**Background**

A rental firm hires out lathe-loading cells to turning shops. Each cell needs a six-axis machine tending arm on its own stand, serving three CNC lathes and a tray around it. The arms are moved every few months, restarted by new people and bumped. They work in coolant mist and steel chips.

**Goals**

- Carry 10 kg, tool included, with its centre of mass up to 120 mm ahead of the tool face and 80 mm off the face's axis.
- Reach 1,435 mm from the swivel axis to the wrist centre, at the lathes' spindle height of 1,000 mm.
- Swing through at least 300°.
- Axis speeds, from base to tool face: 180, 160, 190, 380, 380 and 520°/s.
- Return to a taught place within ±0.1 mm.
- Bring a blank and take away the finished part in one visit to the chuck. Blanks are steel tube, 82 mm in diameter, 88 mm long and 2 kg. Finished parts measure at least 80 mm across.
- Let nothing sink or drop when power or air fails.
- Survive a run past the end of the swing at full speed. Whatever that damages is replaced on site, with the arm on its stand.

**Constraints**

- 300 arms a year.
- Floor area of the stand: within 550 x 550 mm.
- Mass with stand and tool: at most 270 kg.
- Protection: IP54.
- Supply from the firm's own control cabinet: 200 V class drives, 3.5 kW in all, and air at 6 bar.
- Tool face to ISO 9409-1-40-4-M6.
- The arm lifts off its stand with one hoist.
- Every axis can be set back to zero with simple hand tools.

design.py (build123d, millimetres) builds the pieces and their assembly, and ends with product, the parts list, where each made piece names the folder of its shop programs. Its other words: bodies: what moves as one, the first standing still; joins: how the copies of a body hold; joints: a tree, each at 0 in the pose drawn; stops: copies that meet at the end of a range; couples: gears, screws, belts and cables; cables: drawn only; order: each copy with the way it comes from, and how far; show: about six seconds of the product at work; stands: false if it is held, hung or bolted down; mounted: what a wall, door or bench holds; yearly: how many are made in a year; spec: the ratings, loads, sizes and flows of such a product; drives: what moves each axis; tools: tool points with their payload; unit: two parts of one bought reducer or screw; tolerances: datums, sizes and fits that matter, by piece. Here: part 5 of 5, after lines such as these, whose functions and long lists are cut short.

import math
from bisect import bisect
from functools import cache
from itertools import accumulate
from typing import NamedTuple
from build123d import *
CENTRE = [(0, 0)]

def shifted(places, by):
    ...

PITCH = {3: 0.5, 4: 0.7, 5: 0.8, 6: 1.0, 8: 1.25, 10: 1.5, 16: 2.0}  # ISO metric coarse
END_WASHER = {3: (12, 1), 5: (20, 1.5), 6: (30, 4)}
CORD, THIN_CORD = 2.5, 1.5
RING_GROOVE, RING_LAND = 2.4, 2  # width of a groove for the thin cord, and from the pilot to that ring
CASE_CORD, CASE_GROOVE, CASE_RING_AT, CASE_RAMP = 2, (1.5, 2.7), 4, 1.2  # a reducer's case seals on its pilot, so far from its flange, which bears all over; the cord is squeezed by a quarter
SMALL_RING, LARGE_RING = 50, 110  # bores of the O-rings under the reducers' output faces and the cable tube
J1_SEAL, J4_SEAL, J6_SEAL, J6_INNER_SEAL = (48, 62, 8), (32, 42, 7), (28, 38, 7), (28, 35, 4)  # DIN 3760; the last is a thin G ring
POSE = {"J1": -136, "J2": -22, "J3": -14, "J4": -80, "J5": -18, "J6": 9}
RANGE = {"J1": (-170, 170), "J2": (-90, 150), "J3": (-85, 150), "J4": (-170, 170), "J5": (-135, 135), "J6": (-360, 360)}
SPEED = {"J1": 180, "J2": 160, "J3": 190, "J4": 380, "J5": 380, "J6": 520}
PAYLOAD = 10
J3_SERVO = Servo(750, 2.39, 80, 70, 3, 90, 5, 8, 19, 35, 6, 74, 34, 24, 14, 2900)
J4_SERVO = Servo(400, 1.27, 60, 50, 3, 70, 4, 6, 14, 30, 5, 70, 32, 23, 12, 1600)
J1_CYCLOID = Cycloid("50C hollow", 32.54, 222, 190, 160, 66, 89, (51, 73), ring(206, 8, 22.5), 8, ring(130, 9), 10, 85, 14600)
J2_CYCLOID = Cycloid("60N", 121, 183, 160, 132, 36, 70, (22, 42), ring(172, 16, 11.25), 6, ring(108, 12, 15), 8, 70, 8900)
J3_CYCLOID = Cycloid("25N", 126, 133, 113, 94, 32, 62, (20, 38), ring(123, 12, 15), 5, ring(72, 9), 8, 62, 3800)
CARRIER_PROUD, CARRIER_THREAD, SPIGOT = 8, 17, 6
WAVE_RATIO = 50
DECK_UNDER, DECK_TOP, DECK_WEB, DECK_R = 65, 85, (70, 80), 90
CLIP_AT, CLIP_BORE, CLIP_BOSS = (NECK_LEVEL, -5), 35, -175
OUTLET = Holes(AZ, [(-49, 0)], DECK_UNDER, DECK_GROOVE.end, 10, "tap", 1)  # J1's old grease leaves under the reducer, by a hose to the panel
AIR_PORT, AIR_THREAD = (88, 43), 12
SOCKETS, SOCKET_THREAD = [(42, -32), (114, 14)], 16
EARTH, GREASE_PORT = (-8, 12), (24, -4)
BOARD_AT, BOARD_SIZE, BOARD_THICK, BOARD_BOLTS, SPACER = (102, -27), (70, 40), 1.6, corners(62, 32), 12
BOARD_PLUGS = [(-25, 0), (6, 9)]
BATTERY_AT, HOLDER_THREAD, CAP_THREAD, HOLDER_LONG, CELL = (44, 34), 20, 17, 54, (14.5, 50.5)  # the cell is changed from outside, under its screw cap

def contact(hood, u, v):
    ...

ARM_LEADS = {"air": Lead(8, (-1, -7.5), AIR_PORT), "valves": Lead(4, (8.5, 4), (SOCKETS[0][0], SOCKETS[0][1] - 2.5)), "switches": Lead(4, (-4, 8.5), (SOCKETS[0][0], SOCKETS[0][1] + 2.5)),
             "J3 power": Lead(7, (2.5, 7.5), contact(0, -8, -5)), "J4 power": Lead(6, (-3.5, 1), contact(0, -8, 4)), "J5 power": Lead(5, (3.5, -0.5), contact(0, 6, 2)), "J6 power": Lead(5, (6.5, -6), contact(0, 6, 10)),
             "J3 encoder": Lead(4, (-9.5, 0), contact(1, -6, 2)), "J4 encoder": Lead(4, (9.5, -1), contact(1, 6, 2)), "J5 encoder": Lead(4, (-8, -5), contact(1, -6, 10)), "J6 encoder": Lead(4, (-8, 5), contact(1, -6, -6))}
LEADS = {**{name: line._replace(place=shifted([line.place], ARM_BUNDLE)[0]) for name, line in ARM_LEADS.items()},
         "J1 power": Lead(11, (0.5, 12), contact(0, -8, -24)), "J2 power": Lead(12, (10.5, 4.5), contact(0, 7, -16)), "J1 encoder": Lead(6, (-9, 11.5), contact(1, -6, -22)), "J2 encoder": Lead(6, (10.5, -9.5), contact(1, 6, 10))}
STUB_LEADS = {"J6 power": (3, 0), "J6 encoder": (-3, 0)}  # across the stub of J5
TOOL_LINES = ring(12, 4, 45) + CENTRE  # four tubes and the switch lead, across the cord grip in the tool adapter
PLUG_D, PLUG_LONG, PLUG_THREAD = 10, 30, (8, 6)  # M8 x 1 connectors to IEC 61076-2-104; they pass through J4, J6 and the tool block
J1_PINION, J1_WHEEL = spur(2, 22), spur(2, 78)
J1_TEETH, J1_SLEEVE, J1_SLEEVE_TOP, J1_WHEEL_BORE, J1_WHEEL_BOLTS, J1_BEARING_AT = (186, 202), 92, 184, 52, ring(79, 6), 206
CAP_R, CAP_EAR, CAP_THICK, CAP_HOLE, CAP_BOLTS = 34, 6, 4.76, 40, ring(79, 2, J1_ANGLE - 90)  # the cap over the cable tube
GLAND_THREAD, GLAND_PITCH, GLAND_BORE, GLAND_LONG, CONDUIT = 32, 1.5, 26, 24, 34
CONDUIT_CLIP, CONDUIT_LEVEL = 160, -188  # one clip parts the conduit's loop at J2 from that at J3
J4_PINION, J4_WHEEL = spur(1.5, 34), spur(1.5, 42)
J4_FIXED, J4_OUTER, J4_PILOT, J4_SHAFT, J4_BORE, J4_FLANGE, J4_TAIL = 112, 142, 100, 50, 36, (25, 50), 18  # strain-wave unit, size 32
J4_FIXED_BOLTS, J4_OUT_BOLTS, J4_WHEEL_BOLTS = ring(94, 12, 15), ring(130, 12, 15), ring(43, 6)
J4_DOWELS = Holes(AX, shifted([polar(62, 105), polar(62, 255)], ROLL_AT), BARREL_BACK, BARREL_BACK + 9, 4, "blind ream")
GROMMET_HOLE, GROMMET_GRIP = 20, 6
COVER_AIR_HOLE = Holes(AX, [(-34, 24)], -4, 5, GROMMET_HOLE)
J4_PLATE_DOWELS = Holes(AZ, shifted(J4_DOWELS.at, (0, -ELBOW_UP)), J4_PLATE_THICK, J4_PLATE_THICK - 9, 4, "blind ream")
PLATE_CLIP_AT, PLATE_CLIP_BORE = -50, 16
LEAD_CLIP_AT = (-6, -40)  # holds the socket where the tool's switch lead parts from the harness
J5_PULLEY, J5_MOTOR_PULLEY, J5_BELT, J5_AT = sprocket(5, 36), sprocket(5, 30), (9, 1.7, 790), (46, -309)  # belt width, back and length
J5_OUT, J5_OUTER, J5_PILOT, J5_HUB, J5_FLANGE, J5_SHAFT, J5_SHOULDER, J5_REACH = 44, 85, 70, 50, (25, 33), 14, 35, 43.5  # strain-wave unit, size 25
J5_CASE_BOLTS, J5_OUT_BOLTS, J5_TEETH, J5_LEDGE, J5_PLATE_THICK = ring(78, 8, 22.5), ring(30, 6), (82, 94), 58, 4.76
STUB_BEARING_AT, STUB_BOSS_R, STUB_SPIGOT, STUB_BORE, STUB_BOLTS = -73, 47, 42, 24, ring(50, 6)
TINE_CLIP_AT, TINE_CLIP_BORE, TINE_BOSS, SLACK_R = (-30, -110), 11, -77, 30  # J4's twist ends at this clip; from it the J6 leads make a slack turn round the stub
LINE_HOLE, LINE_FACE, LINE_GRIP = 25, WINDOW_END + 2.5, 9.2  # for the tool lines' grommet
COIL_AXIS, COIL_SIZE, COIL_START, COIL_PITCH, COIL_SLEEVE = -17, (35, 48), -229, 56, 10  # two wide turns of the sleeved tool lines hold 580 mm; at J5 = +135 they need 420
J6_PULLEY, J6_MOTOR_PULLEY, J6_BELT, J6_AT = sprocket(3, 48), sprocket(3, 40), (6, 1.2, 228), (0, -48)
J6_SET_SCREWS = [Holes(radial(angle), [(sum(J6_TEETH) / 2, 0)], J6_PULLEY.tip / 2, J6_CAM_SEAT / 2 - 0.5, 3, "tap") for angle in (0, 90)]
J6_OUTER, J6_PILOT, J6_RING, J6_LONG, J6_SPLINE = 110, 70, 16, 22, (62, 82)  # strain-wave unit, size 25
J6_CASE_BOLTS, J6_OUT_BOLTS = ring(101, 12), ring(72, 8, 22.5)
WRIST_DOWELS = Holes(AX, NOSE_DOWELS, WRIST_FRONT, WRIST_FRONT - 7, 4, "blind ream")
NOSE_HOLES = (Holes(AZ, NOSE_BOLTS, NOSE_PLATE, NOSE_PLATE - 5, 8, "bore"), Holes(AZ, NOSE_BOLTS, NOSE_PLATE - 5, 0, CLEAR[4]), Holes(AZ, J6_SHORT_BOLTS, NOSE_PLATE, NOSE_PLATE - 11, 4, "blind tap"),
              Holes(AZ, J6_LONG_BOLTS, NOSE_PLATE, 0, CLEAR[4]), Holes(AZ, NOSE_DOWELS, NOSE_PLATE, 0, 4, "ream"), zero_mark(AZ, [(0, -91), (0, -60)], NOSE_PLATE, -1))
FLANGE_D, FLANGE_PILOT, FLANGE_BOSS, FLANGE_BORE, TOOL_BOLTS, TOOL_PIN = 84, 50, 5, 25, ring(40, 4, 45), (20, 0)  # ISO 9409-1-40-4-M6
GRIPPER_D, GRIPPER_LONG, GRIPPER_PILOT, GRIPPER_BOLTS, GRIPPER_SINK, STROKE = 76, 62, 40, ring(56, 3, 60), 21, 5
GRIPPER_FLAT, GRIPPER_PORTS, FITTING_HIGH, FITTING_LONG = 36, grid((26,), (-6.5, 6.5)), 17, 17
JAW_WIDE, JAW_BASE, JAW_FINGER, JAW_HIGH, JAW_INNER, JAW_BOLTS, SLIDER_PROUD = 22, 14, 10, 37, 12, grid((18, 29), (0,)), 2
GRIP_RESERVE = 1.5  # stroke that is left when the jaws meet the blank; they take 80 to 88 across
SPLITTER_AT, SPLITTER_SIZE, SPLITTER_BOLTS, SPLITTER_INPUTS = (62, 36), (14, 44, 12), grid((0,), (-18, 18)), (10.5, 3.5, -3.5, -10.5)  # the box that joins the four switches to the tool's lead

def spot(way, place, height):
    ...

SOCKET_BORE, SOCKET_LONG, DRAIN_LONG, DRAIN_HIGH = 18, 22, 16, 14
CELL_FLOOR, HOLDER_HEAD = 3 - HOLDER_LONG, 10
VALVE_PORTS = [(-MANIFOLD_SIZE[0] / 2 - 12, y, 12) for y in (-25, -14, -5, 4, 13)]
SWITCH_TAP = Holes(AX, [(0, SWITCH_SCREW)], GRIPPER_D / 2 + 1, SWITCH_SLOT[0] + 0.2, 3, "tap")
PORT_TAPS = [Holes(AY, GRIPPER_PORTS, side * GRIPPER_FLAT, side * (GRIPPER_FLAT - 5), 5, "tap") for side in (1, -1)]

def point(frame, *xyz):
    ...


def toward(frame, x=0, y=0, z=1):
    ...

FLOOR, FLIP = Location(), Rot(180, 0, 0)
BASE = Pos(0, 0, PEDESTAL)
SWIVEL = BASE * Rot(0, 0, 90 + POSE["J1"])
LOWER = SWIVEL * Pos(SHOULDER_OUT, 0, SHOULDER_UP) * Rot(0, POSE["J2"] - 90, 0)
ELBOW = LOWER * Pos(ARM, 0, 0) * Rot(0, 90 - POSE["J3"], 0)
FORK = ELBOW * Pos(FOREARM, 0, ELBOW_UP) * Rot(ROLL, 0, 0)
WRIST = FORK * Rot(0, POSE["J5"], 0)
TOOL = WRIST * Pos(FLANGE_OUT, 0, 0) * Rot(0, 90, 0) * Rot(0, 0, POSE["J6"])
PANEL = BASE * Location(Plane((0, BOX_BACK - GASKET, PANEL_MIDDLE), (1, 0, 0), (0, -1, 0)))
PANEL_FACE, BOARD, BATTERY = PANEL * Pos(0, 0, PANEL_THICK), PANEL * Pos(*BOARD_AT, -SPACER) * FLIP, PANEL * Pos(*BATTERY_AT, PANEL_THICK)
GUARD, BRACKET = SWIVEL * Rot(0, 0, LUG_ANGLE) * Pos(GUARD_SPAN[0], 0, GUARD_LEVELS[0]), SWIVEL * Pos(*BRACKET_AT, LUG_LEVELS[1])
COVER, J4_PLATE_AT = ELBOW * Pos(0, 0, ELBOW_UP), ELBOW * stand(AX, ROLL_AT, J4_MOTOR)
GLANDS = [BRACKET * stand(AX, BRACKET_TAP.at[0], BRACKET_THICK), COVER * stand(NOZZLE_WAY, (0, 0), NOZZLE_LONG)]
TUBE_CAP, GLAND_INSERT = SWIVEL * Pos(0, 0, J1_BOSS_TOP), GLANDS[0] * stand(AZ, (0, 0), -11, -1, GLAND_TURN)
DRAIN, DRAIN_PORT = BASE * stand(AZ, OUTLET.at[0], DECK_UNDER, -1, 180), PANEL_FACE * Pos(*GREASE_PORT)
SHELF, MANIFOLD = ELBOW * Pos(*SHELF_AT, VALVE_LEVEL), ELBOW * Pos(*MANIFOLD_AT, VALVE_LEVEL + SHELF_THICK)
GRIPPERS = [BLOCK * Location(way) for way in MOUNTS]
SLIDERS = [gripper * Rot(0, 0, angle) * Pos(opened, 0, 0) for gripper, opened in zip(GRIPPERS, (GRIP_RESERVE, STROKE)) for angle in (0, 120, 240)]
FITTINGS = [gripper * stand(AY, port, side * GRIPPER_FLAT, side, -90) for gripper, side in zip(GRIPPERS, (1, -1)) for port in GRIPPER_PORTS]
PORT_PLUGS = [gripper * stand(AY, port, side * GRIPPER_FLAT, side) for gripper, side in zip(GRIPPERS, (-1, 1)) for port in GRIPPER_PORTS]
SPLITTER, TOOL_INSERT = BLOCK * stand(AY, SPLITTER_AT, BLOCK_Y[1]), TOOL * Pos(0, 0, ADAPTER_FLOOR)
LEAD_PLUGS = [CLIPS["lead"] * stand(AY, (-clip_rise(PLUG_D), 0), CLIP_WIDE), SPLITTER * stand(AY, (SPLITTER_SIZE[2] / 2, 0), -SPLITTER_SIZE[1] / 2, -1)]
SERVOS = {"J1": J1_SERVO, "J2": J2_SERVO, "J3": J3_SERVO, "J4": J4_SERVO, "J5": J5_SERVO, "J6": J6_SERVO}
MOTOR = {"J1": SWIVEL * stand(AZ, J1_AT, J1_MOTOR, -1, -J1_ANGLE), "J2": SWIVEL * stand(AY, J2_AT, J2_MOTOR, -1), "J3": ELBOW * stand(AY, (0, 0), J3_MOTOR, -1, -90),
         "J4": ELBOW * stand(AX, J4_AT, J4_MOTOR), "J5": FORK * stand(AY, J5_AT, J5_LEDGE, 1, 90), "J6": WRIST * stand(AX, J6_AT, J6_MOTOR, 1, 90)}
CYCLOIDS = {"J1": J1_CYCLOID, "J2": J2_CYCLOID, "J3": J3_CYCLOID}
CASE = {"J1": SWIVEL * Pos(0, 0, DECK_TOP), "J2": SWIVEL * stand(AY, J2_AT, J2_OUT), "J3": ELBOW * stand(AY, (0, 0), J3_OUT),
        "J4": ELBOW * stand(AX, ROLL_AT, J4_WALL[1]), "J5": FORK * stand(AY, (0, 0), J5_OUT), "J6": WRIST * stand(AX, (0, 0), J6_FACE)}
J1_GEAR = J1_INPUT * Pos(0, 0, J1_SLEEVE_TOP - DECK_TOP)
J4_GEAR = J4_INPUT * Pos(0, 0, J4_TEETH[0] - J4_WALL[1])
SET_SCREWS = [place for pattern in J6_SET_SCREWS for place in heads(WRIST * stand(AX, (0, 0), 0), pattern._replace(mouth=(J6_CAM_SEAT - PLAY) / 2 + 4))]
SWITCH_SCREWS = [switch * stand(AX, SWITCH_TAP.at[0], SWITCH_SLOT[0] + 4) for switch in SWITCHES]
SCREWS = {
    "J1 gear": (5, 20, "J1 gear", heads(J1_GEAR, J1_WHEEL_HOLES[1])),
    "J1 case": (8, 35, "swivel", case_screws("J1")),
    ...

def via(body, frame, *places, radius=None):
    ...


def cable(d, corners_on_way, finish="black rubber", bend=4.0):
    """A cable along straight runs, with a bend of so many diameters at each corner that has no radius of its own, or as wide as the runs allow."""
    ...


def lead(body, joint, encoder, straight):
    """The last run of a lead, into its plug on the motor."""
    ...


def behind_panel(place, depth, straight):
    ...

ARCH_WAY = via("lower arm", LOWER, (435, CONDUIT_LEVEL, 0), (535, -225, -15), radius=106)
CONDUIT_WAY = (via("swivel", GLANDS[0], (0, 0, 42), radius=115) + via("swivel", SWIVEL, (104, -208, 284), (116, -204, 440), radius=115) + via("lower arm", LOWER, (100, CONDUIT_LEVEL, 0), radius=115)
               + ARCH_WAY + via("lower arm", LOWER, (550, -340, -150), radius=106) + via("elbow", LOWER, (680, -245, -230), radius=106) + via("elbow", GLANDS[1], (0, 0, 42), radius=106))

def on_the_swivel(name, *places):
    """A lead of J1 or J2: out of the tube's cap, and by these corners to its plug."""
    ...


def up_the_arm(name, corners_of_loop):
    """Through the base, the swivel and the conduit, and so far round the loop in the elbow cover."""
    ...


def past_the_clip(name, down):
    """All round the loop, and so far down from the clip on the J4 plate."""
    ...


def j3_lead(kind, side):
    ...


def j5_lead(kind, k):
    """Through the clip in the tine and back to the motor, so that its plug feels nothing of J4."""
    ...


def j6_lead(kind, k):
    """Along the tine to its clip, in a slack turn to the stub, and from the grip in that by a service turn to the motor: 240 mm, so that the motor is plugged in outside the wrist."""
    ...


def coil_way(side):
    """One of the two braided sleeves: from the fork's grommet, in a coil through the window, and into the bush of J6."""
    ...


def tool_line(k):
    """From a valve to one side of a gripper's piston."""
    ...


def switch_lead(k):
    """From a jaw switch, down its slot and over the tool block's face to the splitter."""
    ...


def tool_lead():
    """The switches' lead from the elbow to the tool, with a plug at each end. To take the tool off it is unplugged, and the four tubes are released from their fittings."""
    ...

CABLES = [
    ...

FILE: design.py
    cable(6, behind_panel(contact(1, -8, 19), 9, 24) + behind_panel(contact(0, 8, 19), 9, 24)[::-1]),  # brake cores
    cable(5, behind_panel(SOCKETS[1], 4, 62) + behind_panel(contact(1, 8, 19), 9, 57)[::-1]),  # brake release
    cable(3, via("base", BATTERY, (0, 0, -HOLDER_LONG), (0, 0, -HOLDER_LONG - 10)) + via("base", BOARD, (*BOARD_PLUGS[0], 40), (*BOARD_PLUGS[0], BOARD_THICK)), bend=3.2),  # battery
    cable(4, via("base", BOARD, (*BOARD_PLUGS[1], BOARD_THICK), (*BOARD_PLUGS[1], 44)) + behind_panel(contact(1, 8, -6), 9, 17)[::-1]),  # battery to the encoders
    cable(8, via("base", DRAIN, (0, -FITTING_LONG, DRAIN_HIGH), (0, -34, DRAIN_HIGH)) + via("base", BASE, (-34, -96, 48), (-34, -156, 50), (-34, -176, 90)) + behind_panel(GREASE_PORT, 4, 40)[::-1], "black plastic", 3.2),  # J1's grease outlet
    on_the_swivel("J1 power", 316, (68, 68, 316), (68, 68, 246), (3.5, 108.2, 246)), on_the_swivel("J1 encoder", 266, (44, 64, 266), (36, 104, 280), (-33.2, 145, 306)),
    on_the_swivel("J2 power", 296, (71, 15, 358), (71, 15, 414)), on_the_swivel("J2 encoder", 340, (71, 10, 466)),
    cable(CONDUIT, via("swivel", GLANDS[0], (0, 0, 8)) + CONDUIT_WAY + via("elbow", GLANDS[1], (0, 0, 8)), "#6f716c plastic"),  # conduit round the arm's eleven lines
    cable(CONDUIT + 3, via("lower arm", LOWER, (390, CONDUIT_LEVEL, 0)) + ARCH_WAY[:1] + [("lower arm", (ARCH_WAY[0][1] * 2 + ARCH_WAY[1][1]) / 3, None)], "#7c7e79 plastic"),  # its wear sleeve in the arch
    cable(LEADS["air"].d, up_the_arm("air", 1) + via("elbow", COVER, (60, *COVER_AIR_HOLE.at[0]), (-62, *COVER_AIR_HOLE.at[0])) + via("elbow", ELBOW, (-56, -40, 326), (60, -57, 334))
          + via("elbow", MANIFOLD, (VALVE_PORTS[0][0] - 20, *VALVE_PORTS[0][1:]), VALVE_PORTS[0]), "black plastic", 6),
    j3_lead("power", 3), j3_lead("encoder", -4),
    cable(LEADS["J4 power"].d, up_the_arm("J4 power", 3) + via("elbow", COVER, (50, 18, 58), (104, 18, 64), (104, 45, 37)) + lead("elbow", "J4", False, 0)[1:], bend=3.1),
    cable(LEADS["J4 encoder"].d, up_the_arm("J4 encoder", 3) + via("elbow", COVER, (42, 20, 54), (78, 56, 56), (78, 69, 37)) + lead("elbow", "J4", True, 0)[1:], bend=3.1),
    cable(LEADS["valves"].d, up_the_arm("valves", 1) + via("elbow", COVER, *((x, *shifted(COVER_AIR_HOLE.at, (-6, 0))[0]) for x in (60, -62))) + via("elbow", ELBOW, (-56, -46, 326), (36, -60, 333))
          + via("elbow", MANIFOLD, (-44, -26, 70), (-23, -26, 70)), bend=12),
    cable(4, via("elbow", MANIFOLD, (-13, -26, 80), (-13, -26, 96), (13, -26, 96), (13, -26, 80))),
    j5_lead("power", 6), j5_lead("encoder", 7), j6_lead("power", 4), j6_lead("encoder", 5),
    cable(LEADS["switches"].d, past_the_clip("switches", -LEAD_CLIP_AT[1]) + via("elbow", LEAD_PLUGS[0], (0, 0, -PLUG_LONG - 8), (0, 0, -PLUG_LONG)), bend=3.2), tool_lead(),
    *(cable(COIL_SLEEVE, coil_way(side), "black plastic") for side in (1, -1)),  # braided sleeves round the tool lines
    *(switch_lead(k) for k in range(4)), *(tool_line(k) for k in range(4)),
]


# ---------------------------------------------------------------- the product

BLUE, BLACK = "#1a6fae paint", "#1b1d20 paint"
MILD, IRON, CAST_ALLOY, ALLOY, GEAR_STEEL = "mild steel S235", "ductile iron", "aluminium A356", "aluminium 6061-T6", "case-hardening steel 16MnCr5"
# The foundry delivers the A356 castings solution treated and aged (T6); the shop has no such step, so their steps don't list it
MADE = {
    "Floor plate": (MILD, BLACK), "Column": (MILD, BLACK), "Gusset": (MILD, BLACK), "Top plate": (MILD, BLACK),
    "Base": (IRON, BLUE), "Swivel": (IRON, BLUE), "Lower arm": (IRON, BLUE),
    "Elbow housing": (CAST_ALLOY, BLUE), "Elbow cover": (CAST_ALLOY, BLUE), "Fork": (CAST_ALLOY, BLUE), "Belt cover": (CAST_ALLOY, BLUE), "Cable cover": (CAST_ALLOY, BLUE), "Wrist body": (CAST_ALLOY, BLUE),
    "Connector panel": (MILD, "zinc steel"), "Panel gasket": ("rubber NBR", "black rubber"), "Elbow gasket": ("rubber NBR", "black rubber"), "Fork gasket": ("rubber NBR", "black rubber"), "Battery board": ("FR4", "green plastic"),
    "Base cover": ("steel DC01", "zinc steel"), "Cable guard": ("steel DC01", BLACK), "Gland bracket": (MILD, BLACK), "Valve shelf": (ALLOY, "aluminium"), "J5 motor plate": (MILD, "zinc steel"),
    "J1 cable tube": ("steel C45", "blackened steel"), "Tube cap": (MILD, "zinc steel"), "Stop pin": ("alloy steel 42CrMo4", "blackened steel"), "J4 sleeve": ("stainless steel 420", "steel"), "J6 sleeve": ("stainless steel 420", "steel"),
    "J1 pinion": (GEAR_STEEL, "steel"), "J1 centre gear": (GEAR_STEEL, "steel"), "J4 pinion": (GEAR_STEEL, "steel"), "J4 wheel": (GEAR_STEEL, "steel"),
    "J4 motor plate": (ALLOY, "aluminium"), "Stub shaft": ("steel C45", "blackened steel"), "Bearing plate": (ALLOY, BLUE), "J6 motor mount": (ALLOY, "aluminium"),
    "J6 shaft": ("alloy steel 42CrMo4", "steel"), "Tool flange": ("alloy steel 42CrMo4", "nickel"), "Tool adapter": (ALLOY, "aluminium"), "Tool block": (ALLOY, "aluminium"),
    "Jaw": ("steel C45", "blackened steel"),
}


def bought(name, finish, grams, *threads, material="steel"):
    return {"bought": name, "finish": finish, "material": material, "grams": round(grams, 1), **({"threads": [t for some in threads for t in some]} if threads else {})}


def threaded(places, mouth, end, d, male=False, pitch=None):
    return [{"male": male, "d": d, "pitch": pitch or PITCH[d], "from": [*p, mouth], "to": [*p, end]} for p in places]


def tapped(patterns):
    return [{"male": False, "d": h.d, "pitch": PITCH[h.d], "from": list(spot(h.way, p, h.mouth)), "to": list(spot(h.way, p, h.end))} for h in patterns for p in h.at]


GREASED = ("J1", "J2", "J3", "J4")  # these motors' shafts end in a grease room


def servo_pieces(joint, s):
    name = f"AC servomotor 200 V {s.watts} W {s.torque} N m, for speeds to {4000 if s.side == 130 else 6000} rpm, {s.side} frame, with 24 V brake, 17-bit absolute encoder and keyed plugs"
    if joint in GREASED:
        name += ", and with oil seal on the shaft"
    return {f"{joint} stator": bought(name, BLACK, 0.55 * s.grams), f"{joint} rotor": bought(name, "steel", 0.22 * s.grams, threaded(CENTRE, s.reach, s.reach - 3 * s.end_screw, s.end_screw)),
            f"{joint} brake": bought(name, BLACK, 0.18 * s.grams), f"{joint} encoder": bought(name, "black plastic", 0.05 * s.grams, material="PA6-GF30")}


def cycloid_pieces(joint, u):
    name = f"cycloidal reducer size {u.size}, {u.ratio}:1, with angular-contact main bearings, shaft seal and input gear"
    drive = {"J1 input sleeve": bought(name, "steel", 0.08 * u.grams, threaded(J1_WHEEL_BOLTS, J1_SLEEVE_TOP - DECK_TOP, u.long + 1, 5))} if joint == "J1" else {f"{joint} input gear": bought(name, "steel", 0.04 * u.grams)}
    return {f"{joint} reducer case": bought(name, "blackened steel", 0.32 * u.grams), f"{joint} carrier": bought(name, "steel", 0.36 * u.grams, threaded(u.out_bolts, 0, CARRIER_THREAD + 1, u.out_screw)),
            f"{joint} main bearing": bought(name, "steel", 0.9 * u.carrier), f"{joint} cycloid disc": bought(name, "steel", 0.1 * u.grams), **drive}


J4_UNIT, J5_UNIT, J6_UNIT = (f"strain wave reducer {size}, {WAVE_RATIO}:1, with crossed roller bearing and seal" for size in ("size 32 hollow", "size 25 flat, with input shaft", "size 25 flat hollow"))
GRIPPER = "three-jaw air gripper 76 mm, double-acting cylinder with wedge hooks, 6 bar, 600 N, 5 mm stroke a jaw, with a closing spring that keeps the part if the air fails"
CONNECTOR = "heavy-duty modular connector size 10B, 400 V, 6 contacts of 40 A, 17 of 10 A and earth, coding pin on the left, with latched hood and gland"
SIGNAL_CONNECTOR = "heavy-duty connector size 10B, 250 V, 42 contacts of 10 A and earth, coding pin on the right, with latched hood and gland"
BRAKE_SOCKET, VALVES = "panel socket M16 x 1, 8 poles, 60 V 5 A, B-coded, with screw cap", "manifold with two 5/2 solenoid valves 24 V 2 W, fittings and silencers"
HOLDER = "insulated panel holder for one AA cell, M20 x 1, with sprung contacts and sealed screw cap"
SCREW_SIZES = sorted({entry[:2] for entry in SCREWS.values()})
PIECES = {
    **{name: {"folder": name.lower().replace(" ", "_"), "material": material, "finish": finish} for name, (material, finish) in MADE.items()},
    **{f"Screw M{d}x{long}": {"bought": f"ISO4762 M{d}x{long}"} for d, long in SCREW_SIZES},
    "Screw M8x30": {"bought": "ISO4762 M8x30", "finish": BLUE},  # the heads in both hubs are painted over
    **{f"O-ring {d}": {"bought": f"ORING {d}x{CORD}"} for d in (LARGE_RING, SMALL_RING)}, **{f"O-ring {u.ring_bore}x{CASE_CORD}": {"bought": f"ORING {u.ring_bore}x{CASE_CORD}"} for u in CYCLOIDS.values()},
    **{f"O-ring {s.pilot + 2 * RING_LAND}": {"bought": f"ORING {s.pilot + 2 * RING_LAND}x{THIN_CORD}"} for s in (J3_SERVO, J4_SERVO)},
    **{name: piece for joint, servo in SERVOS.items() for name, piece in servo_pieces(joint, servo).items()},
    **{name: piece for joint, unit in CYCLOIDS.items() for name, piece in cycloid_pieces(joint, unit).items()},
    **{f"{joint} seal": bought("shaft seal DIN 3760 {} x {} x {}".format(*size), "black rubber", size[0] / 2, material="rubber NBR") for joint, size in (("J1", J1_SEAL), ("J4", J4_SEAL), ("J6", J6_SEAL))},
    "J6 inner seal": bought("shaft seal G {} x {} x {}".format(*J6_INNER_SEAL), "black rubber", 4, material="rubber NBR"),
    **{f"{joint} bush": bought(f"bell-mouth cable bush for a {seal[1]} mm bore", "black plastic", seal[1] / 5, material="PA6") for joint, seal in (("J4", J4_SEAL), ("J6", J6_SEAL))},
    **{name: bought(f"slit multi-hole sealing grommet and cord grip, {len(lines)} lines in a {hole} mm hole", "black rubber", hole / 5, material="rubber NBR")
       for name, hole, lines in (("Tube insert", CAP_HOLE, LEADS), ("Gland insert", GLAND_BORE, ARM_LEADS), ("Stub insert", STUB_BORE, STUB_LEADS), ("Tool insert", FLANGE_BORE, TOOL_LINES))},
    **{f"End washer {outer}": bought(f"shaft end washer M{d}, {outer} x {thick}", "zinc steel", outer * outer * thick / 175) for d, (outer, thick) in END_WASHER.items()},
    "Base bolt": {"bought": "ISO4017 M16x40"}, "Base washer": bought("hardened washer EN 14399-6 M16, 17 x 30 x 4", "zinc steel", 15), "Base dowel": {"bought": "ISO2338 12x30"}, "Dowel": {"bought": "ISO2338 4x14"}, "Flange pin": {"bought": "ISO2338 6x12"},
    "J5 dowel": {"bought": "ISO2338 6x16"}, "Washer M4": {"bought": "ISO7089 M4"}, "Washer M5": {"bought": "ISO7089 M5"}, "Earth washer": {"bought": "ISO7089 M6"}, "Earth nut": {"bought": "ISO4032 M6"}, "Set screw": {"bought": "ISO4026 M3x4"},
    "Grease plug": bought("sealing plug M8 x 8 with hexagon socket", "steel", 3, threaded(CENTRE, 0, -8, 8, True)),
    "Port plug": bought("sealing plug M5 x 4 with hexagon socket", "steel", 0.5, threaded(CENTRE, 0, -4, 5, True)),
    **{name: bought(f"cushioned cord grip, P-clip {bore} mm for an M5 screw", "zinc steel", 0.4 * bore)
       for name, bore in (("Harness clip", CLIP_BORE), ("Conduit clip", CONDUIT), ("Plate clip", PLATE_CLIP_BORE), ("Lead clip", PLUG_D), ("Tine clip", TINE_CLIP_BORE))},
    "Anchor": bought("wedge anchor M16 with nut and washer, drawn above the floor", "zinc steel", 125),
    "Bearing 6812 inner ring": bought("ball bearing 6812-2RS, 60 x 78 x 10", "steel", 40), "Bearing 6812 outer ring": bought("ball bearing 6812-2RS, 60 x 78 x 10", "steel", 65),
    "Bearing 6807 inner ring": bought("ball bearing 6807-2RS, 35 x 47 x 7", "steel", 11), "Bearing 6807 outer ring": bought("ball bearing 6807-2RS, 35 x 47 x 7", "steel", 18),
    "J4 circular spline": bought(J4_UNIT, "steel", 950, threaded(J4_FIXED_BOLTS, 0, 13, 5)), "J4 crossed roller bearing": bought(J4_UNIT, "steel", 250), "J4 flexspline": bought(J4_UNIT, "steel", 1250),
    "J4 wave generator": bought(J4_UNIT, "steel", 650, threaded(J4_WHEEL_BOLTS, -J4_TAIL, 9 - J4_TAIL, 3)),
    "J5 circular spline": bought(J5_UNIT, "steel", 500), "J5 crossed roller bearing": bought(J5_UNIT, "steel", 80), "J5 flexspline": bought(J5_UNIT, "steel", 280, threaded(J5_OUT_BOLTS, 0, 12, 5)),
    "J5 wave generator": bought(J5_UNIT, "steel", 240, threaded(CENTRE, J5_REACH, J5_REACH - 15, 5)),
    "J6 flexspline": bought(J6_UNIT, "steel", 420), "J6 crossed roller bearing": bought(J6_UNIT, "steel", 100), "J6 circular spline": bought(J6_UNIT, "steel", 300, threaded(J6_OUT_BOLTS, J6_LONG, J6_LONG - 10, 4)),
    "J6 wave generator": bought(J6_UNIT, "steel", 120),
    "J5 belt": bought(f"toothed belt HTD {J5_BELT[2]}-5M-{J5_BELT[0]}", "black rubber", 28, material="rubber CR"), "J6 belt": bought(f"toothed belt HTD {J6_BELT[2]}-3M-{J6_BELT[0]}", "black rubber", 4, material="rubber CR"),
    "J5 motor pulley": bought(f"flanged timing pulley 5M, {J5_MOTOR_PULLEY.teeth} teeth, keyed bore 14", "aluminium", 60, material=ALLOY),
    "J6 motor pulley": bought(f"flanged timing pulley 3M, {J6_MOTOR_PULLEY.teeth} teeth, keyed bore 8", "aluminium", 38, material=ALLOY),
    "J5 pulley": bought(f"timing pulley 5M, {J5_PULLEY.teeth} teeth, keyed bore 14", "aluminium", 62, material=ALLOY), "J6 pulley": bought(f"timing pulley 3M, {J6_PULLEY.teeth} teeth, bore 34 H7, tapped for two set screws", "steel", 48, tapped(J6_SET_SCREWS)),
    "Panel socket": bought(CONNECTOR, "#a9aaa4 paint", 190, material="aluminium A380"), "Hood": bought(CONNECTOR, "#a9aaa4 paint", 260, material="aluminium A380"),
    "Signal socket": bought(SIGNAL_CONNECTOR, "#a9aaa4 paint", 190, material="aluminium A380"), "Signal hood": bought(SIGNAL_CONNECTOR, "#a9aaa4 paint", 260, material="aluminium A380"),
    "Air fitting": bought("bulkhead push-in fitting for 8 mm tube, M12 x 1", "nickel", 28, threaded(CENTRE, 0, -9, AIR_THREAD, True, 1), material="brass C360"),
    "Round socket": bought("panel socket M16 x 1, 12 poles, 60 V 3 A, A-coded", "nickel", 35, threaded(CENTRE, 0, -9, SOCKET_THREAD, True, 1), material="brass C360"),
    "Brake socket": bought(BRAKE_SOCKET, "nickel", 35, threaded(CENTRE, 0, -9, SOCKET_THREAD, True, 1), threaded(CENTRE, SOCKET_LONG, SOCKET_LONG - 10, SOCKET_BORE, False, 1), material="brass C360"),
    "Socket cap": bought(BRAKE_SOCKET, "nickel", 15, threaded(CENTRE, 0, -8, SOCKET_BORE, True, 1), material="brass C360"),
    "Drain fitting": bought("bulkhead fitting M12 x 1 for 8 mm hose, tapped M8", "nickel", 20, threaded(CENTRE, 0, -9, AIR_THREAD, True, 1), threaded(CENTRE, DRAIN_LONG, DRAIN_LONG - 10, 8), material="brass C360"),
    "Drain elbow": bought("swivelling push-in elbow M10 x 1 for 8 mm hose", "nickel", 22, threaded(CENTRE, 0, -8, OUTLET.d, True, OUTLET.pitch), material="brass C360"),
    "Board spacer": bought("hexagon spacer M3 x 12, male and female", "brass", 2, threaded(CENTRE, 0, -3, 3, True), threaded(CENTRE, SPACER, SPACER - 7, 3), material="brass C360"),
    "Battery": bought("encoder battery 3.6 V 2.6 Ah, primary lithium cell size AA with fuse", "steel", 18),
    "Battery holder": bought(HOLDER, "#c4c2ba plastic", 12, threaded(CENTRE, 0, -8, HOLDER_THREAD, True, 1), threaded(CENTRE, HOLDER_HEAD, 1, CAP_THREAD, False, 1), material="PA6-GF30"),
    "Battery cap": bought(HOLDER, "#c4c2ba plastic", 6, threaded(CENTRE, HOLDER_HEAD, 3, CAP_THREAD, True, 1), material="PA6-GF30"),
    "Slot grommet": bought(f"slit slide-in membrane grommet for a {GROMMET_HOLE} mm notch", "black rubber", 12, material="rubber NBR"),
    "Conduit gland": bought("conduit gland M32 x 1.5 for 34 mm conduit", "dark grey plastic", 45, threaded(CENTRE, 0, -11, GLAND_THREAD, True, GLAND_PITCH), material="PA6"),
    **{name: bought(f"push-in membrane grommet for a {hole} mm hole", "black rubber", hole / 6, material="rubber NBR") for name, hole in (("Grommet", GROMMET_HOLE), ("Fork grommet", LINE_HOLE))},
    "Manifold": bought(VALVES, "aluminium", 260, material=ALLOY), "Solenoid valve": bought(VALVES, "#5c6064 plastic", 130, material=ALLOY),
    "Gripper body": bought(GRIPPER, "aluminium", 720, tapped(PORT_TAPS), material=ALLOY),
    "Gripper base jaw": bought(GRIPPER, "steel", 35, threaded(JAW_BOLTS, GRIPPER_LONG + SLIDER_PROUD, GRIPPER_LONG + SLIDER_PROUD - 9, 4)),
    "Jaw switch": bought("magnetic piston switch 24 V 0.1 A, three-wire, for a T-slot, with M5 plug", "black plastic", 2, tapped([SWITCH_TAP]), material="PA6"),
    "Switch splitter": bought("splitter box 30 V 1.5 A, IP67, four M5 switch inputs to one keyed M8 x 1 connector of 6 poles", "#8d9094 plastic", 14,
                              [{"male": True, "d": PLUG_THREAD[0], "pitch": 1, "from": [0, -SPLITTER_SIZE[1] / 2, SPLITTER_SIZE[2] / 2], "to": [0, -SPLITTER_SIZE[1] / 2 - PLUG_THREAD[1], SPLITTER_SIZE[2] / 2]}], material="PA6-GF30"),
    "Lead socket": bought("keyed cable socket M8 x 1, 6 poles, 30 V 1.5 A, IP67, moulded on its lead", "black plastic", 5, threaded(CENTRE, 0, PLUG_THREAD[1], PLUG_THREAD[0], True, 1), material="brass C360"),
    "Lead plug": bought("keyed cable plug M8 x 1, 6 poles, 30 V 1.5 A, IP67, with free coupling nut, moulded on its lead", "black plastic", 5, threaded(CENTRE, 0, PLUG_THREAD[1] + 1, PLUG_THREAD[0], False, 1), material="brass C360"),
    "Elbow fitting": bought("swivelling push-in elbow M5 for 4 mm tube", "black plastic", 4, threaded(CENTRE, 0, -4, 5, True), material="PA6"),
    "Blank": {**bought("sawn steel tube blank, the lathe's work", "blackened steel", 1940), "prop": True},
}


def copies(name, count, first=1):
    return [f"{name}-{k}" for k in range(first, first + count)]


def ones(*names):
    return [f"{name}-1" for name in names]


def screws(group):
    """The copies of one set of screws."""
    d, long, _, places = SCREWS[group]
    before = list(SCREWS.values())[:list(SCREWS).index(group)]
    return copies(f"Screw M{d}x{long}", len(places), 1 + sum(len(entry[3]) for entry in before if entry[:2] == (d, long)))


def stators(joint):
    return ones(f"{joint} stator", f"{joint} brake", f"{joint} encoder")


def cases(joint):
    return [f"{joint} reducer case-1", *copies(f"{joint} main bearing", 2), f"O-ring {CYCLOIDS[joint].ring_bore}x{CASE_CORD}-1"]


def carriers(joint):
    return [f"{joint} carrier-1", *copies(f"{joint} cycloid disc", 2)]


BODIES = {
    "base": ones("Floor plate", "Base") + carriers("J1"),
    "swivel": ones("Swivel", "J1 seal", "Bearing 6812 outer ring", "Cable guard", "Gland bracket", "Conduit gland", "Gland insert", "Tube cap", "Tube insert") + copies("O-ring 110", 2) + copies("Grease plug", 4)
    + cases("J1") + cases("J2") + stators("J1") + stators("J2"),
    "lower arm": ones("Lower arm", "Conduit clip") + copies("O-ring 50", 2, 2) + copies("Grease plug", 2, 7) + carriers("J2") + carriers("J3"),
    "elbow": ones("Elbow housing", "Elbow gasket", "Elbow cover", "Valve shelf", "Manifold", "J4 motor plate", "J4 seal", "J4 circular spline", "J4 crossed roller bearing", "O-ring 74", "O-ring 54", "J4 bush", "Plate clip", "Grommet",
                  "Lead clip", "Lead socket", "Lead plug")
    + ["Conduit gland-2"] + copies("Slot grommet", 2) + copies("Solenoid valve", 2) + copies("Dowel", 2) + copies("Grease plug", 2, 5) + copies("Grease plug", 2, 9) + cases("J3") + stators("J3") + stators("J4"),
    "fork": ones("Fork", "Fork grommet", "J4 flexspline", "J4 sleeve", "Belt cover", "Cable cover", "J5 motor plate", "J5 belt", "J5 circular spline", "J5 crossed roller bearing", "Tine clip") + ["Bearing 6812 outer ring-2"]
    + copies("Fork gasket", 2) + copies("Washer M4", 4) + stators("J5"),
    "wrist": ones("Wrist body", "J5 flexspline", "Stub shaft", "Bearing plate", "J6 motor mount", "J6 belt", "J6 flexspline", "J6 crossed roller bearing", "J6 seal", "J6 bush", "Stub insert") + ["Bearing 6812 inner ring-2"]
    + copies("Dowel", 2, 3) + copies("Bearing 6807 outer ring", 2) + copies("Washer M4", 2, 5) + copies("Washer M5", 6) + copies("J5 dowel", 3) + stators("J6"),
    "tool": ones("Tool flange", "J6 circular spline", "J6 sleeve", "Tool adapter", "Tool insert", "Tool block", "Switch splitter", "Blank", "Flange pin") + ["Lead plug-2"] + copies("Dowel", 3, 5) + copies("Set screw", 4, 3)
    + copies("Gripper body", 2) + copies("Jaw switch", 4) + copies("Elbow fitting", 4) + copies("Port plug", 4),
    "J1 gear": ones("J1 centre gear", "J1 input sleeve", "Bearing 6812 inner ring"), "J1 rotor": ones("J1 rotor", "J1 pinion", "End washer 30"),
    "J2 rotor": ones("J2 rotor", "J2 input gear"), "J3 rotor": ones("J3 rotor", "J3 input gear"),
    "J4 gear": ones("J4 wheel", "J4 wave generator"), "J4 rotor": ones("J4 rotor", "J4 pinion", "End washer 20"),
    "J5 input": ones("J5 pulley", "J5 wave generator") + ["End washer 20-3"], "J5 rotor": ones("J5 rotor", "J5 motor pulley") + ["End washer 20-2"],
    "J6 input": ones("J6 shaft", "J6 pulley", "J6 wave generator", "J6 inner seal") + copies("Bearing 6807 inner ring", 2) + copies("Set screw", 2), "J6 rotor": ones("J6 rotor", "J6 motor pulley", "End washer 12"),
    **{f"jaw {k}": [f"Gripper base jaw-{k}", f"Jaw-{k}"] for k in range(1, 7)},
}


def hinge(name, on, moves, frame, axis=(0, 0, 1)):
    limits = {"range": [end - POSE[name] for end in RANGE[name]]} if name in RANGE else {}
    return {"name": name, "type": "hinge", "on": on, "moves": moves, "at": point(frame, 0, 0, 0), "axis": toward(frame, *axis), **limits}


def put(names, frame, way=(0, 0, 1), travel=60):
    return {"put": [names] if isinstance(names, str) else names, "from": toward(frame, *way), "travel": travel}


def drive_in(group, more=4):
    """The steps that drive a set of screws home, each along its own axis."""
    ways = {}
    for name, place in zip(screws(group), SCREWS[group][3]):
        ways.setdefault(tuple(round(v, 6) + 0.0 for v in toward(place)), []).append(name)
    return [{"put": names, "from": way, "travel": SCREWS[group][1] + more} for way, names in ways.items()]


def aside(name, *steps):
    return {"group": name, "steps": [{"put": [s] if isinstance(s, str) else s} if not isinstance(s, dict) else s for s in steps]}


def motor(joint):
    return stators(joint) + [f"{joint} rotor-1"]


def reducer(joint, drive):
    """The steps that roll the O-ring onto a reducer's pilot."""
    *case, seal = cases(joint)
    return case + carriers(joint) + [drive], put(seal, CASE[joint], travel=40)


def bearing(size, k):
    return [f"Bearing {size} inner ring-{k}", f"Bearing {size} outer ring-{k}"]


def wave_unit(joint):
    return ones(*(f"{joint} {part}" for part in ("circular spline", "flexspline", "wave generator", "crossed roller bearing")))


def gripper_steps(k):
    unit = [f"Gripper body-{k + 1}", *copies("Gripper base jaw", 3, 3 * k + 1)]
    return [put(f"Dowel-{k + 6}", GRIPPERS[k], travel=15), put(unit, GRIPPERS[k], travel=30), *drive_in(f"gripper {k + 1}"), put(copies("Jaw switch", 2, 2 * k + 1), GRIPPERS[k], travel=55),
            *(put(f"Set screw-{j + 3}", SWITCH_SCREWS[j], travel=10) for j in (2 * k, 2 * k + 1)),
            put(copies("Elbow fitting", 2, 2 * k + 1), FITTINGS[2 * k], travel=20), put(copies("Port plug", 2, 2 * k + 1), PORT_PLUGS[2 * k], travel=8),
            put(copies("Jaw", 3, 3 * k + 1), GRIPPERS[k], travel=20), *(s for j in (1, 2, 3) for s in drive_in(f"jaw {3 * k + j}"))]


DOWN, FRONT, BACK, LEFT, RIGHT = (0, 0, -1), (1, 0, 0), (-1, 0, 0), (0, 1, 0), (0, -1, 0)
# The harness is laid through the J1 tube, coiled and clipped before the base's cover goes on, and on up the arm before each insert and cover; no step can name it
ORDER = [
    {"put": ["Floor plate-1"]}, put("Column-1", FLOOR), put(copies("Gusset", 4), FLOOR, travel=540), put("Top plate-1", FLOOR), put(copies("Anchor", 4), FLOOR), put(copies("Base dowel", 2), FLOOR),
    aside("J1 reducer", *reducer("J1", "J1 input sleeve-1"), put("J1 centre gear-1", BASE), *drive_in("J1 gear"), put(bearing(6812, 1), BASE, travel=20)),  # the input sleeve stands on the press's anvil
    aside("base", "Base-1", put("Stop pin-1", BASE, travel=80), *drive_in("stop pin")),
    aside("turntable", "Swivel-1", put("J1 seal-1", BASE, travel=20), put("@J1 reducer", BASE, DOWN, 80), *drive_in("J1 case"),
          put("O-ring 110-3", BASE, DOWN, 15), put("@base", BASE, DOWN, 90), *drive_in("J1 carrier"), put("O-ring 50-1", BASE, DOWN, 15), put("J1 cable tube-1", BASE, DOWN, 240), *drive_in("tube"),
          put("Drain elbow-1", BASE, DOWN, 15), {"put": ["Harness clip-1"], "path": [[0, -20, 0], [0, 0, 30], [0, -110, 0]]}, *drive_in("clip"), put("Base cover-1", BASE, DOWN, 20), *drive_in("base cover")),
    put("@turntable", BASE), *({"put": copies(name, 2, first), "path": [[0, 0, lift], [out, 0, 0]]} for name, lift in (("Base washer", 30), ("Base bolt", 48)) for first, out in ((1, 200), (3, -200))),
    put(copies("Grease plug", 2), BASE, travel=15), put("Tube cap-1", BASE, travel=20), *drive_in("tube cap"), put("Tube insert-1", BASE, travel=15),
    aside("J1 motor", motor("J1"), put("O-ring 110-1", MOTOR["J1"], travel=70), put("J1 pinion-1", MOTOR["J1"]), put("End washer 30-1", MOTOR["J1"]), *drive_in("J1 pinion")),
    put("@J1 motor", BASE, travel=90), *drive_in("J1 motor"),

    put("Gland bracket-1", BASE), *drive_in("bracket"), put("Cable guard-1", GUARD, FRONT), *drive_in("guard"), put("Conduit gland-1", GLANDS[0], travel=15), put("Gland insert-1", GLAND_INSERT, travel=15),
    aside("J2 reducer", *reducer("J2", "J2 input gear-1")), put("@J2 reducer", SWIVEL, RIGHT, 100), *drive_in("J2 case"), put(copies("Grease plug", 2, 3), SWIVEL, LEFT, 15),
    put("O-ring 110-2", SWIVEL, LEFT, 15), put(motor("J2"), SWIVEL, LEFT, 70), *drive_in("J2 motor"), *drive_in("J2 input"),
    aside("arm", "Lower arm-1", put(copies("O-ring 50", 2, 2), SWIVEL, LEFT, 15), put("Conduit clip-1", LOWER, RIGHT), *drive_in("conduit clip")), put("@arm", SWIVEL, RIGHT), *drive_in("J2 carrier"),
    aside("J3 reducer", *reducer("J3", "J3 input gear-1")),
    aside("elbow", "Elbow housing-1", put("@J3 reducer", ELBOW, RIGHT, 100), *drive_in("J3 case"), put(copies("Grease plug", 2, 5), ELBOW, LEFT, 15),
          put("O-ring 74-1", ELBOW, LEFT, 15), put(motor("J3"), ELBOW, LEFT), *drive_in("J3 motor"), *drive_in("J3 input"), put(copies("Dowel", 2), ELBOW, BACK, 15),
          put("Grease plug-9", ELBOW, RIGHT, 15), put("Grease plug-10", ELBOW, LEFT, 15)),
    put("@elbow", ELBOW, LEFT), *drive_in("J3 carrier"), put(copies("Grease plug", 2, 7), LOWER, RIGHT, 70),
    aside("fork", "Fork-1", put("Fork grommet-1", FORK, FRONT, 15), put("J4 sleeve-1", FORK, BACK, 30), put(wave_unit("J4"), FORK, BACK, 130), *drive_in("J4 output"), put(bearing(6812, 2), FORK, RIGHT, 40)),
    put("@fork", ELBOW, FRONT, 120), *drive_in("J4 spline"), put("J4 wheel-1", ELBOW, BACK), *drive_in("J4 wheel"), put("Elbow gasket-1", ELBOW, BACK, 20),
    aside("J4 drive", "J4 motor plate-1", put(["J4 seal-1", "O-ring 54-1"], ELBOW, BACK, 20), put("J4 bush-1", ELBOW, BACK, 15),
          put(motor("J4"), ELBOW, BACK, 40), *drive_in("J4 motor"), put("J4 pinion-1", ELBOW, FRONT), put("End washer 20-1", ELBOW, FRONT), *drive_in("J4 pinion")),
    put("@J4 drive", ELBOW, BACK), *drive_in("J4 plate"), put("Plate clip-1", ELBOW, BACK, 20), *drive_in("plate clip"),
    aside("lead coupling", "Lead socket-1", put("Lead clip-1", LEAD_PLUGS[0], travel=25), put("Lead plug-1", LEAD_PLUGS[0], travel=10)), put("@lead coupling", ELBOW, BACK), *drive_in("lead clip"),
    aside("wrist", "Wrist body-1", put("J6 seal-1", WRIST, BACK, 20), put("J6 bush-1", WRIST, BACK, 15), put(copies("Dowel", 2, 3), WRIST, FRONT, 15), put(copies("J5 dowel", 3), WRIST, LEFT, 25)),
    put("@wrist", WRIST, FRONT, 170), put(wave_unit("J5"), FORK, LEFT), *drive_in("J5 case"), put(copies("Washer M5", 6), FORK, RIGHT, 130), *drive_in("J5 output"),
    aside("stub", "Stub shaft-1", put("Stub insert-1", FORK, LEFT, 15)), put("@stub", FORK, RIGHT), *drive_in("stub"), put("Tine clip-1", FORK, RIGHT, 20), *drive_in("tine clip"),
    aside("J5 drive", "J5 motor plate-1", put(motor("J5"), FORK, RIGHT, 40), *drive_in("J5 motor"), put("J5 motor pulley-1", FORK, LEFT), put("End washer 20-2", FORK, LEFT), *drive_in("J5 motor pulley")),
    put("@J5 drive", FORK, LEFT, 150), put(copies("Washer M4", 4), FORK, LEFT), *drive_in("J5 plate"), put("J5 pulley-1", FORK, LEFT), put("End washer 20-3", FORK, LEFT), *drive_in("J5 pulley"),
    {"put": ["J5 belt-1"], "in_place": "wound"},  # both belts are endless: they slip over the plain pulley, and the motor slides to tension them
    aside("J6 drive", "J6 motor mount-1", put(motor("J6"), WRIST, BACK, 40), *drive_in("J6 motor"), put("J6 motor pulley-1", WRIST, FRONT), put("End washer 12-1", WRIST, FRONT), *drive_in("J6 motor pulley")),
    aside("nose", "Bearing plate-1", put(bearing(6807, 1), WRIST, FRONT), put(bearing(6807, 2), WRIST, FRONT), put("J6 shaft-1", WRIST, BACK),
          put(wave_unit("J6"), WRIST, FRONT), *drive_in("J6 ring"), put("J6 inner seal-1", WRIST, FRONT, 15), put("J6 pulley-1", WRIST, BACK),  # the cam is pressed on up to the bearing, the shaft standing on the press's table
          *(put(f"Set screw-{k + 1}", place, travel=8) for k, place in enumerate(SET_SCREWS)), put("@J6 drive", WRIST, BACK), put(copies("Washer M4", 2, 5), WRIST, FRONT), *drive_in("J6 mount"), {"put": ["J6 belt-1"], "in_place": "wound"}),
    put("@nose", WRIST, FRONT, 150), *drive_in("bearing plate"), *drive_in("J6 through"),
    aside("flange", "Tool flange-1", put("J6 sleeve-1", TOOL, DOWN, 20), put("Flange pin-1", TOOL, travel=15)),
    put("@flange", TOOL, travel=150), *drive_in("flange"),
    put("Fork gasket-1", FORK, LEFT, 20), put("Belt cover-1", FORK, LEFT, 20), *drive_in("belt cover"), put("Fork gasket-2", FORK, RIGHT, 20), put("Cable cover-1", FORK, RIGHT, 20), *drive_in("cable cover"),
    aside("elbow cover", "Elbow cover-1", put(copies("Slot grommet", 2), ELBOW, FRONT), put("Grommet-1", ELBOW, BACK, 15), put("Conduit gland-2", GLANDS[1], travel=15)),
    put("@elbow cover", ELBOW, BACK, 160), *drive_in("elbow cover"),
    put("Valve shelf-1", ELBOW), *drive_in("shelf"), put(["Manifold-1", *copies("Solenoid valve", 2)], ELBOW), *drive_in("manifold"),
    aside("panel", "Connector panel-1", put(ones("Panel socket", "Hood"), PANEL, travel=30), put(ones("Signal socket", "Signal hood"), PANEL, travel=30), *drive_in("sockets"), *drive_in("screen"),
          put(ones("Air fitting", "Round socket", "Brake socket", "Drain fitting"), PANEL, travel=15), put(["Socket cap-1", "Grease plug-11"], PANEL, travel=15),
          put("Earth washer-1", PANEL), *drive_in("earth"), put("Earth washer-2", BOARD), put("Earth nut-1", BOARD), put(copies("Board spacer", 4), BOARD, travel=10), put("Battery board-1", BOARD), *drive_in("board"),
          put("Battery holder-1", PANEL)),
    put("Panel gasket-1", PANEL), put("@panel", PANEL), *drive_in("panel"), put("Battery-1", PANEL), put("Battery cap-1", PANEL, travel=15),
    put("Tool adapter-1", TOOL), *drive_in("adapter"), put("Tool insert-1", TOOL, travel=100), put("Dowel-5", TOOL, travel=15), put("Tool block-1", TOOL), *drive_in("block"), put("Switch splitter-1", SPLITTER, travel=15), *drive_in("splitter"),
    *gripper_steps(0), *gripper_steps(1), put("Lead plug-2", LEAD_PLUGS[1], travel=10), put("Blank-1", GRIPPERS[0]),
]

J1_RATIO, J4_RATIO = J1_WHEEL.teeth / J1_PINION.teeth, J4_WHEEL.teeth / J4_PINION.teeth
# Rated and peak torque at each axis in N m: the lesser of what the motor gives through its gearing and what the reducer bears.
# The payload takes in gripper and blank. At full stretch J2 then holds 520 N m; bringing 85 kg m2 to full speed in 0.3 s makes it 1310, within its peak.
TORQUE = {"J1": (440, 1225), "J2": (600, 1500), "J3": (240, 612), "J4": (55, 160), "J5": (27, 69), "J6": (13, 40)}
# Two round dowels locate the J4 motor plate, and two the bearing plate: their holes are held to a close position in both pieces
DOWEL_POSITION, DOWEL_PAIRS = 0.02, {"Elbow housing": J4_DOWELS, "J4 motor plate": J4_PLATE_DOWELS, "Wrist body": WRIST_DOWELS, "Bearing plate": NOSE_HOLES[4]}

product = {
    "name": "Six-axis CNC machine tending arm",
    "yearly": 300,
    "pieces": PIECES,
    "bodies": {name: members + [copy for group, entry in SCREWS.items() if entry[2] == name for copy in screws(group)] for name, members in BODIES.items()},
    # Dowels, bearings and shaft seals are drawn at their nominal size; they come oversize, and the dowels go in with retaining compound
    "joins": [["Column-1", "Floor plate-1", "weld"], ["Column-1", "Top plate-1", "weld"], *([gusset, other, "weld"] for gusset in copies("Gusset", 4) for other in ("Column-1", "Floor plate-1")),  # MIG fillets
              *([a, b, "press"] for a, b in (("Base dowel-1", "Top plate-1"), ("Base dowel-2", "Top plate-1"), ("Dowel-1", "Elbow housing-1"), ("Dowel-2", "Elbow housing-1"), ("Flange pin-1", "Tool flange-1"),
                                             ("Dowel-3", "Wrist body-1"), ("Dowel-4", "Wrist body-1"), ("Dowel-5", "Tool adapter-1"), ("Dowel-6", "Tool block-1"), ("Dowel-7", "Tool block-1"),
                                             *((dowel, "Wrist body-1") for dowel in copies("J5 dowel", 3)), ("Tool insert-1", "Tool adapter-1"),
                                             ("J4 sleeve-1", "Fork-1"), ("J6 sleeve-1", "Tool flange-1"), ("J4 bush-1", "J4 motor plate-1"), ("J6 bush-1", "Wrist body-1"),
                                             ("Bearing 6812 inner ring-1", "J1 centre gear-1"), ("Bearing 6812 outer ring-2", "Fork-1"),
                                             ("Bearing 6807 inner ring-1", "J6 shaft-1"), ("Bearing 6807 inner ring-2", "J6 shaft-1"), ("J6 wave generator-1", "J6 shaft-1"),
                                             ("J1 seal-1", "Swivel-1"), ("J4 seal-1", "J4 motor plate-1"), ("J6 seal-1", "Wrist body-1"), ("J6 inner seal-1", "J6 wave generator-1"),
                                             ("Tube insert-1", "Tube cap-1"), ("Gland insert-1", "Conduit gland-1"), ("Stub insert-1", "Stub shaft-1"),
                                             *((grommet, "Elbow cover-1") for grommet in ("Grommet-1", *copies("Slot grommet", 2))), ("Fork grommet-1", "Fork-1"))),
              ["Lead socket-1", "Lead clip-1", "clamp"], ["Bearing 6812 inner ring-2", "Stub shaft-1", "glue"]],  # retaining compound
    # The J4 motor plate, the bearing plate and the strain wave units' cases are screwed down on liquid gasket, which no join names; the J5 output's face stays dry
    # The controller limits each axis; J1 has its stop beyond that. A gripper's three jaws move as one, on one piston; here each has its own slide and drive
    "joints": [hinge("J1", "base", "swivel", SWIVEL), hinge("J2", "swivel", "lower arm", CASE["J2"]), hinge("J3", "lower arm", "elbow", CASE["J3"], DOWN),
               hinge("J4", "elbow", "fork", CASE["J4"]), hinge("J5", "fork", "wrist", CASE["J5"]), hinge("J6", "wrist", "tool", TOOL),
               hinge("J1 gear", "swivel", "J1 gear", J1_GEAR), hinge("J4 gear", "elbow", "J4 gear", J4_GEAR), hinge("J5 input", "fork", "J5 input", CASE["J5"]), hinge("J6 input", "wrist", "J6 input", CASE["J6"]),
               *(hinge(f"{joint} rotor", on, f"{joint} rotor", MOTOR[joint]) for joint, on in zip(SERVOS, ("swivel", "swivel", "elbow", "elbow", "fork", "wrist"))),
               *({"name": f"jaw {k + 1}", "type": "slide", "on": "tool", "moves": f"jaw {k + 1}", "at": point(slider, 23, 0, GRIPPER_LONG - 7), "axis": toward(slider, *FRONT), "range": [0, STROKE - GRIP_RESERVE] if k < 3 else [-STROKE, 0]}
                 for k, slider in enumerate(SLIDERS))],
    "stops": [*({"joint": f"jaw {k}", "at": 0, "between": [f"Jaw-{k}", "Blank-1"]} for k in (1, 2, 3)),
              *({"joint": f"jaw {k + 1}", "at": end, "between": [f"Gripper base jaw-{k + 1}", f"Gripper body-{k // 3 + 1}"]} for k in range(6) for end in ((STROKE - GRIP_RESERVE,), (-STROKE, 0))[k // 3])],
    "couples": [{"follows": "J1 gear", "drive": "J1", "ratio": J1_CYCLOID.ratio, "between": ["J1 input sleeve-1", "J1 carrier-1"], "unit": True},
                {"follows": "J1 rotor", "drive": "J1 gear", "ratio": J1_RATIO, "between": ["J1 pinion-1", "J1 centre gear-1"]},
                {"follows": "J2 rotor", "drive": "J2", "ratio": -J2_CYCLOID.ratio, "between": ["J2 input gear-1", "J2 carrier-1"], "unit": True},
                {"follows": "J3 rotor", "drive": "J3", "ratio": -J3_CYCLOID.ratio, "between": ["J3 input gear-1", "J3 carrier-1"], "unit": True},
                {"follows": "J4 gear", "drive": "J4", "ratio": -WAVE_RATIO, "between": ["J4 wave generator-1", "J4 flexspline-1"], "unit": True},
                {"follows": "J4 rotor", "drive": "J4 gear", "ratio": -J4_RATIO, "between": ["J4 pinion-1", "J4 wheel-1"]},
                {"follows": "J5 input", "drive": "J5", "ratio": -WAVE_RATIO, "between": ["J5 wave generator-1", "J5 flexspline-1"], "unit": True},
                {"follows": "J5 rotor", "drive": "J5 input", "between": ["J5 motor pulley-1", "J5 pulley-1"], "belt": "J5 belt-1"},
                {"follows": "J6 input", "drive": "J6", "ratio": WAVE_RATIO + 1, "between": ["J6 wave generator-1", "J6 circular spline-1"], "unit": True},
                {"follows": "J6 rotor", "drive": "J6 input", "between": ["J6 motor pulley-1", "J6 pulley-1"], "belt": "J6 belt-1"}],
    "drives": [*({"joint": joint, "by": [f"{joint} stator-1", f"{joint} rotor-1"], "rated": rated, "peak": peak, "speed": SPEED[joint], "brake": True} for joint, (rated, peak) in TORQUE.items()),
               *({"joint": f"jaw {k + 1}", "by": [f"Gripper body-{k // 3 + 1}", f"Gripper base jaw-{k + 1}"], "rated": 200, "peak": 200, "speed": 60} for k in range(6))],
    "tools": [{"on": "Tool flange-1", "at": point(TOOL, 0, 0, 0), "payload_kg": PAYLOAD}],
    "tolerances": {name: {"features": [{"at": list(spot(h.way, p, (h.mouth + h.end) / 2)), "size": "H7", "position": DOWEL_POSITION} for p in h.at]} for name, h in DOWEL_PAIRS.items()},
    "cables": CABLES,
    "order": ORDER,
    "show": [{"move": {"J1": 46, "J2": 42, "J3": 4, "J4": 80, "J5": 18, "J6": -99}, "seconds": 1.6},  # swing to the lathe and reach in
             {"move": {"J2": 58, "J3": 22, "J5": 26}, "seconds": 0.7},
             {"move": {f"jaw {k}": GRIP_RESERVE - STROKE for k in (4, 5, 6)}, "seconds": 0.3},  # take the finished part
             {"move": {"J6": -189}, "seconds": 0.6},  # turn the blank to the chuck
             {"move": {f"jaw {k}": STROKE - GRIP_RESERVE for k in (1, 2, 3)}, "seconds": 0.3},
             {"move": {"J2": 20, "J3": 0, "J5": 36, **{f"jaw {k}": 0 for k in (1, 2, 3)}}, "seconds": 0.7},
             {"move": {"J1": 180, "J2": 50, "J3": -16, "J4": 80, "J5": -34, "J6": -9}, "seconds": 1.5},  # carry the part to the tray
             {"move": {**dict.fromkeys(POSE, 0), **{f"jaw {k}": 0 for k in (4, 5, 6)}}, "seconds": 1.6}],
    "stands": False,
    "mounted": ["Floor plate-1", *copies("Anchor", 4)],
    "spec": {"grams": 229000, "volts": 200, "watts": 3500, "ip": 54,
             "flows": [{"of": "air", "bar": 6, "in": point(PANEL_FACE, *AIR_PORT, 22), "out": point(PANEL_FACE, *AIR_PORT, -7), "bore": 6}]},  # from here the air runs in tubes that are listed as cables
}
